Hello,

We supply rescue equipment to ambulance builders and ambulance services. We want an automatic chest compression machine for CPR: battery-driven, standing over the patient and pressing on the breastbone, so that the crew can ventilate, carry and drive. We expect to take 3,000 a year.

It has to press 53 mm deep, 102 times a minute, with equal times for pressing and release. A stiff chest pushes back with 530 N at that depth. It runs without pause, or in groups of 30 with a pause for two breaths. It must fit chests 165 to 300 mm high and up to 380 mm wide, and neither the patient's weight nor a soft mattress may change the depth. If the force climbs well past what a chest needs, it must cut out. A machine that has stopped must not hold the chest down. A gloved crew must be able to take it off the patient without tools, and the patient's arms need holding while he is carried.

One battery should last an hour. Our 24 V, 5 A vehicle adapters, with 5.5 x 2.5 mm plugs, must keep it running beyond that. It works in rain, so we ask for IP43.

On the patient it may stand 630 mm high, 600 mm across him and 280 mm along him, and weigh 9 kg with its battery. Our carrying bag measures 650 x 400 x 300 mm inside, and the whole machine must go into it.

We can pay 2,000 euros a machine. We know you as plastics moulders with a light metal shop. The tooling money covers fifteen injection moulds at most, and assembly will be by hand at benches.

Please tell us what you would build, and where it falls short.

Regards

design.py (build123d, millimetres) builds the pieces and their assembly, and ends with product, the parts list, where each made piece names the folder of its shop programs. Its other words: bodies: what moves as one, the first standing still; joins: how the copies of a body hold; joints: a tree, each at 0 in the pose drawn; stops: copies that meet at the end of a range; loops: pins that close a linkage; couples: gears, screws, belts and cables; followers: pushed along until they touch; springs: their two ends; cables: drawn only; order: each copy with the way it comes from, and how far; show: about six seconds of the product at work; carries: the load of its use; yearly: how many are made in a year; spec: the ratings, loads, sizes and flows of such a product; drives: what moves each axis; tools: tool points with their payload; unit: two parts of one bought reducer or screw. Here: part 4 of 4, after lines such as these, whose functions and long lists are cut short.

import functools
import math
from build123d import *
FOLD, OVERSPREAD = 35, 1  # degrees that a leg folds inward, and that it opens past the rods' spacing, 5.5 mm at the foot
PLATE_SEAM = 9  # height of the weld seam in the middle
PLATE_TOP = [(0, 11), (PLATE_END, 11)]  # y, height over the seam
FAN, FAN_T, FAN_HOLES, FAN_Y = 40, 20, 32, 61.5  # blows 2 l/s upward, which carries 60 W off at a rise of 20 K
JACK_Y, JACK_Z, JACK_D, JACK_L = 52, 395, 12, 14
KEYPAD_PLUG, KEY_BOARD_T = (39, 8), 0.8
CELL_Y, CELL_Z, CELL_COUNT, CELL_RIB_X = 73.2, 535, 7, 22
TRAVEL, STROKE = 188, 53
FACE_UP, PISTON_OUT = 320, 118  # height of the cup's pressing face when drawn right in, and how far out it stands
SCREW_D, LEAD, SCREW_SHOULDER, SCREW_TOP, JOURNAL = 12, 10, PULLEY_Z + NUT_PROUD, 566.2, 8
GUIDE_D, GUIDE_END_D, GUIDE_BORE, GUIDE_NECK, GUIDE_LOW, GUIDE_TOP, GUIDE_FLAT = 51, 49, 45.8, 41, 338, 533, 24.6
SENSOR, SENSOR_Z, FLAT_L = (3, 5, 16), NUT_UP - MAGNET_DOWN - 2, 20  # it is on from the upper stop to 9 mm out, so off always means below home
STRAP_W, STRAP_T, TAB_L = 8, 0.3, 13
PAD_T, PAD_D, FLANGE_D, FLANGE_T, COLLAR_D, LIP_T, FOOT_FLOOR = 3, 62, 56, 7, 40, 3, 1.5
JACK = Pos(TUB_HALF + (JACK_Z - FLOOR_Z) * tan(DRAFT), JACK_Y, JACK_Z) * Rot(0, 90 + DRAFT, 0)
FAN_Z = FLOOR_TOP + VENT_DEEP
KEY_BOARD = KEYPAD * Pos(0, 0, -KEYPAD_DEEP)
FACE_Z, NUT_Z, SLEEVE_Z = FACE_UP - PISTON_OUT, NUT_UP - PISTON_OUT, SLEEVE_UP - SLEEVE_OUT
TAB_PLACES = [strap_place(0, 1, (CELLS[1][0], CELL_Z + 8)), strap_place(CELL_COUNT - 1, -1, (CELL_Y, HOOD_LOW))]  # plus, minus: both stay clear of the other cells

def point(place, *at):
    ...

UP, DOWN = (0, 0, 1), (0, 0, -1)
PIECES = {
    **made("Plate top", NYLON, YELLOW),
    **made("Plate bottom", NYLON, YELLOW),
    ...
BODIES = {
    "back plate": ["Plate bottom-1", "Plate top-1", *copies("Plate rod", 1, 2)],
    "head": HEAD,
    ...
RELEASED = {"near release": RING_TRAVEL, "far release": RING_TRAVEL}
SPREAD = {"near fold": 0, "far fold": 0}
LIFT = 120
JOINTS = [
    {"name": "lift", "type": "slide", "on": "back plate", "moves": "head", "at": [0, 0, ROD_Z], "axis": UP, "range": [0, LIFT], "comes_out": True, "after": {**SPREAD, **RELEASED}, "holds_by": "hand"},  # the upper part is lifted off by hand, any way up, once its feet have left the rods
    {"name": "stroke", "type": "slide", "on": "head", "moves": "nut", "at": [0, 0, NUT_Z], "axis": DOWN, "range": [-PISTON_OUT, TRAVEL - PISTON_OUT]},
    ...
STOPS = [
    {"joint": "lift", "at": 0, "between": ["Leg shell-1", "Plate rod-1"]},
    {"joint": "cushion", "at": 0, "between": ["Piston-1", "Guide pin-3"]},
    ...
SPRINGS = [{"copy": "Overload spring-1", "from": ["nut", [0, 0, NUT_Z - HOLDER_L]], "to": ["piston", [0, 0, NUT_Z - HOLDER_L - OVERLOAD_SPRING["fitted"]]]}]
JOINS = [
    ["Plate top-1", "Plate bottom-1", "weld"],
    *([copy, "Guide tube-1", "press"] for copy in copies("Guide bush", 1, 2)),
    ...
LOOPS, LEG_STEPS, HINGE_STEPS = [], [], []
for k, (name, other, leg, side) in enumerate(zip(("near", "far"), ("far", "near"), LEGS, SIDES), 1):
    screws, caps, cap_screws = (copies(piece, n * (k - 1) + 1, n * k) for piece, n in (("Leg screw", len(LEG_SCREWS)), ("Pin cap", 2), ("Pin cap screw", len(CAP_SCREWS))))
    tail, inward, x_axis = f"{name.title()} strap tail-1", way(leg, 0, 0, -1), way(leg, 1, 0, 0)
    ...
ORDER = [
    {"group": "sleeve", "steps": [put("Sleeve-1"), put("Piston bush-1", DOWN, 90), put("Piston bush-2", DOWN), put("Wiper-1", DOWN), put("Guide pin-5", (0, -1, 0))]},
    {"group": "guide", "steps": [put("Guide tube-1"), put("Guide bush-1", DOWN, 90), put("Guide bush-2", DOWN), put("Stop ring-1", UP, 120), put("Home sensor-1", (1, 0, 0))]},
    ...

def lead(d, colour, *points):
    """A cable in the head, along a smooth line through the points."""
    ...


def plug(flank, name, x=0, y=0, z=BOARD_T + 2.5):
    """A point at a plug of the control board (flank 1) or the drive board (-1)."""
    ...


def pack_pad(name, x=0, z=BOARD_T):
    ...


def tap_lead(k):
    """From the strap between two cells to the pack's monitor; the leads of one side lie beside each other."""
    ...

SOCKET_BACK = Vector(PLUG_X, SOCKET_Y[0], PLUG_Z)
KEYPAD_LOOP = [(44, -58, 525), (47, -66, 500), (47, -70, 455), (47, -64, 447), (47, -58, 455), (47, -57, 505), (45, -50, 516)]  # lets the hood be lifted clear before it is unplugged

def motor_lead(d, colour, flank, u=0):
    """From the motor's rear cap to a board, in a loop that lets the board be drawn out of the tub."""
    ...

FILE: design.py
# Rails: battery 25.9 V (21 to 28.8), 3.3 A mean and 18 A peak, on the bus behind a 20 A fuse. The panel jack's 24 V 5 A reaches the bus only through the
# charger, which gives 95 W, or 4.5 A at 21 V, and then holds 28.8 V: it carries the mean load, and the battery, which must be in, the peaks. 12 V 0.5 A from the drive board's
# step-down converter, for gate drivers, charger and fan; 5 V 0.15 A from that, through the link; 3.3 V 0.1 A on the control board. The on/off key or the
# jack starts that converter and the processor holds it; switched off, machine and pack draw 0.4 mA, which is half the charge in eight months.
# Motor: three half bridges on the drive board, through the phase leads, 12 A r.m.s. and 34 A peak; each lead forks to two 23 A contacts of a latching plug.
# It has no holding brake; its braking current goes into the battery, or into a resistor when that is full.
# Hall sensors and encoder: inputs of the control board, through the sensor lead. Home sensor: an input of the control board, through its lead.
# Fan: a transistor on the drive board, through its pair; it runs whenever motor or charger does. Keys and lamps: the control board, through the keypad lead.
# Stop: the on/off and pause keys, the watchdog, and more than 24 A (750 N) for about 10 ms set a latch that holds the gate drivers' enable line low
# through the link, whatever the processor does. Only the adjust and run keys clear it. While that line is low, the drive board loads the
# phase leads with resistors, so that the chest lifts the piston gently.
# Cells: the pack board's monitor, through six taps; its transistors cut the pack off on the plus side, and it reports through the gauge lead.
CABLES = [
    *(lead(2.8, colour, SOCKET_BACK + (-x, 0, z), SOCKET_BACK + (-x, -12, z), SOCKET_BACK + (-1, -30 - z, z - 3), plug(-1, "battery", z, 22), plug(-1, "battery", z, 8), plug(-1, "battery", z)) for colour, x, z in (("red", 0, 2.5), ("black", 0, -2.5))),
    lead(2, "grey", SOCKET_BACK + (0, 0, 7.5), SOCKET_BACK + (0, -30, 7.5), SOCKET_BACK + (0, -48, 1), plug(-1, "gauge", 0, 18), plug(-1, "gauge", 0, 8), plug(-1, "gauge")),
    *(lead(2, colour, point(JACK, 0, y, -JACK_L - 3), point(JACK, 0, y, -JACK_L - 8), (27, 42 + y / 2, 398 + y), (16, 38, 400 + y), (-22, 38, 408 + y), (-39, 39, 421 + y), plug(-1, "supply", -14, y - 2), plug(-1, "supply", -7, y - 2), plug(-1, "supply", 0, y - 2)) for colour, y in (("red", 0), ("black", 4))),
    *(lead(1.2, colour, (-FAN / 2, FAN_Y - 10 + y, FAN_Z + 10), (-FAN / 2 - 5, FAN_Y - 10 + y, FAN_Z + 10), (-40, 44, 412 + y), plug(-1, "fan", -13, y), plug(-1, "fan", -6, y), plug(-1, "fan", 0, y)) for colour, y in (("red", 1), ("black", -1))),
    *(motor_lead(2.4, colour, -1, u) for colour, u in (("yellow", -4), ("green", 0), ("blue", 4))),
    motor_lead(3, "grey", 1),
    lead(1.2, "grey", plug(-1, "link"), plug(-1, "link", -10), (-30, 38, 449), (30, 38, 449), plug(1, "link", 10), plug(1, "link")),  # flat cable
    lead(1.2, "grey", point(KEY_BOARD, *KEYPAD_PLUG, -1), point(KEY_BOARD, *KEYPAD_PLUG, -12), *KEYPAD_LOOP, plug(1, "keypad", 0, 7), plug(1, "keypad")),  # flat cable
    lead(1.5, "black", (GUIDE_FLAT + SENSOR[0], 0, SENSOR_Z - 4), (GUIDE_FLAT + SENSOR[0] + 2, 0, SENSOR_Z - 12), plug(1, "home", 0, 6, -9), plug(1, "home", z=-1)),
    lead(2.4, "red", point(TAB_PLACES[0], TAB_L, 0, STRAP_T), point(TAB_PLACES[0], TAB_L + 3, 0, 5), pack_pad("plus", z=12), pack_pad("plus")),
    lead(2.4, "black", point(TAB_PLACES[1], TAB_L, 0, STRAP_T), point(TAB_PLACES[1], TAB_L + 1, 0, 6), (-46, 72, 475), (-47, 68, 515), pack_pad("minus", z=14), pack_pad("minus")),
    *(tap_lead(k) for k in range(CELL_COUNT - 1)),
]

CHEST, TORSO = 530, 500  # newtons: the chest's push at full depth, and the weight on the back plate
BEAT = [{"move": {"stroke": depth}, "seconds": seconds} for depth, seconds in ((STROKE, 0.2), (STROKE, 0.094), (0, 0.2), (0, 0.094))]  # 102 a minute

product = {
    "name": "Automatic chest compression machine",
    "yearly": 3000,
    "pieces": PIECES,
    "bodies": BODIES,
    "joins": JOINS,
    "joints": JOINTS,
    "stops": STOPS,
    "loops": LOOPS,
    "springs": SPRINGS,
    "couples": [
        {"follows": "screw", "drive": "stroke", "ratio": 360 / LEAD, "between": ["Ball screw-1", "Ball nut-1"], "unit": True},
        {"follows": "motor", "drive": "screw", "between": ["Motor pulley-1", "Screw pulley-1"], "belt": "Belt-1"},
    ],
    "followers": [{"joint": "sleeve", "between": ["Sleeve-1", "Foot buffer-1"], "toward": -1}],  # the wiper's drag and the holder's pins move it too
    # 0.48 N m rated and 1.3 N m peak, through 24:36 and a lead of 10 at 87%. A beat asks 620 N at most, with speeding up, and 350 N r.m.s.
    # The controller adds the frame's give to the stroke, from the motor's current and a stiffness measured at the end of the line
    "drives": [{"joint": "stroke", "by": ["Motor stator-1", "Motor rotor-1"], "rated": 390, "peak": 1060, "speed": 660, "brake": False}],
    "tools": [{"on": "Piston foot-1", "at": [0, 0, FACE_Z], "payload_kg": round(CHEST / 9.81)}],  # the chest pushes upward, and is no weight
    "carries": [{"on": ["Plate top-1"], "newtons": TORSO + CHEST, "way": DOWN, "at": [0, 0, PLATE_SEAM + PLATE_TOP[0][1]]}],
    "cables": CABLES,
    "order": ORDER,
    "show": [
        *BEAT * 6,
        {"move": {"stroke": -PISTON_OUT}, "seconds": 0.7},
        {"move": {**SPREAD, **RELEASED, "lift": 0}, "seconds": 0.3},
        {"move": {**SPREAD, "lift": LIFT}, "seconds": 0.7},
        {"move": {"near fold": FOLD, "far fold": FOLD}, "seconds": 0.9},
    ],
    "spec": {
        "size": [240, 520, 570], "grams": 7800, "volts": 25.9, "watts": 85, "ip": 43, "run_hours": 1,
        "loads": [{"on": "Piston foot-1", "newtons": CHEST, "way": UP, "at": [0, 0, FACE_Z + PAD_T]}],
    },
}
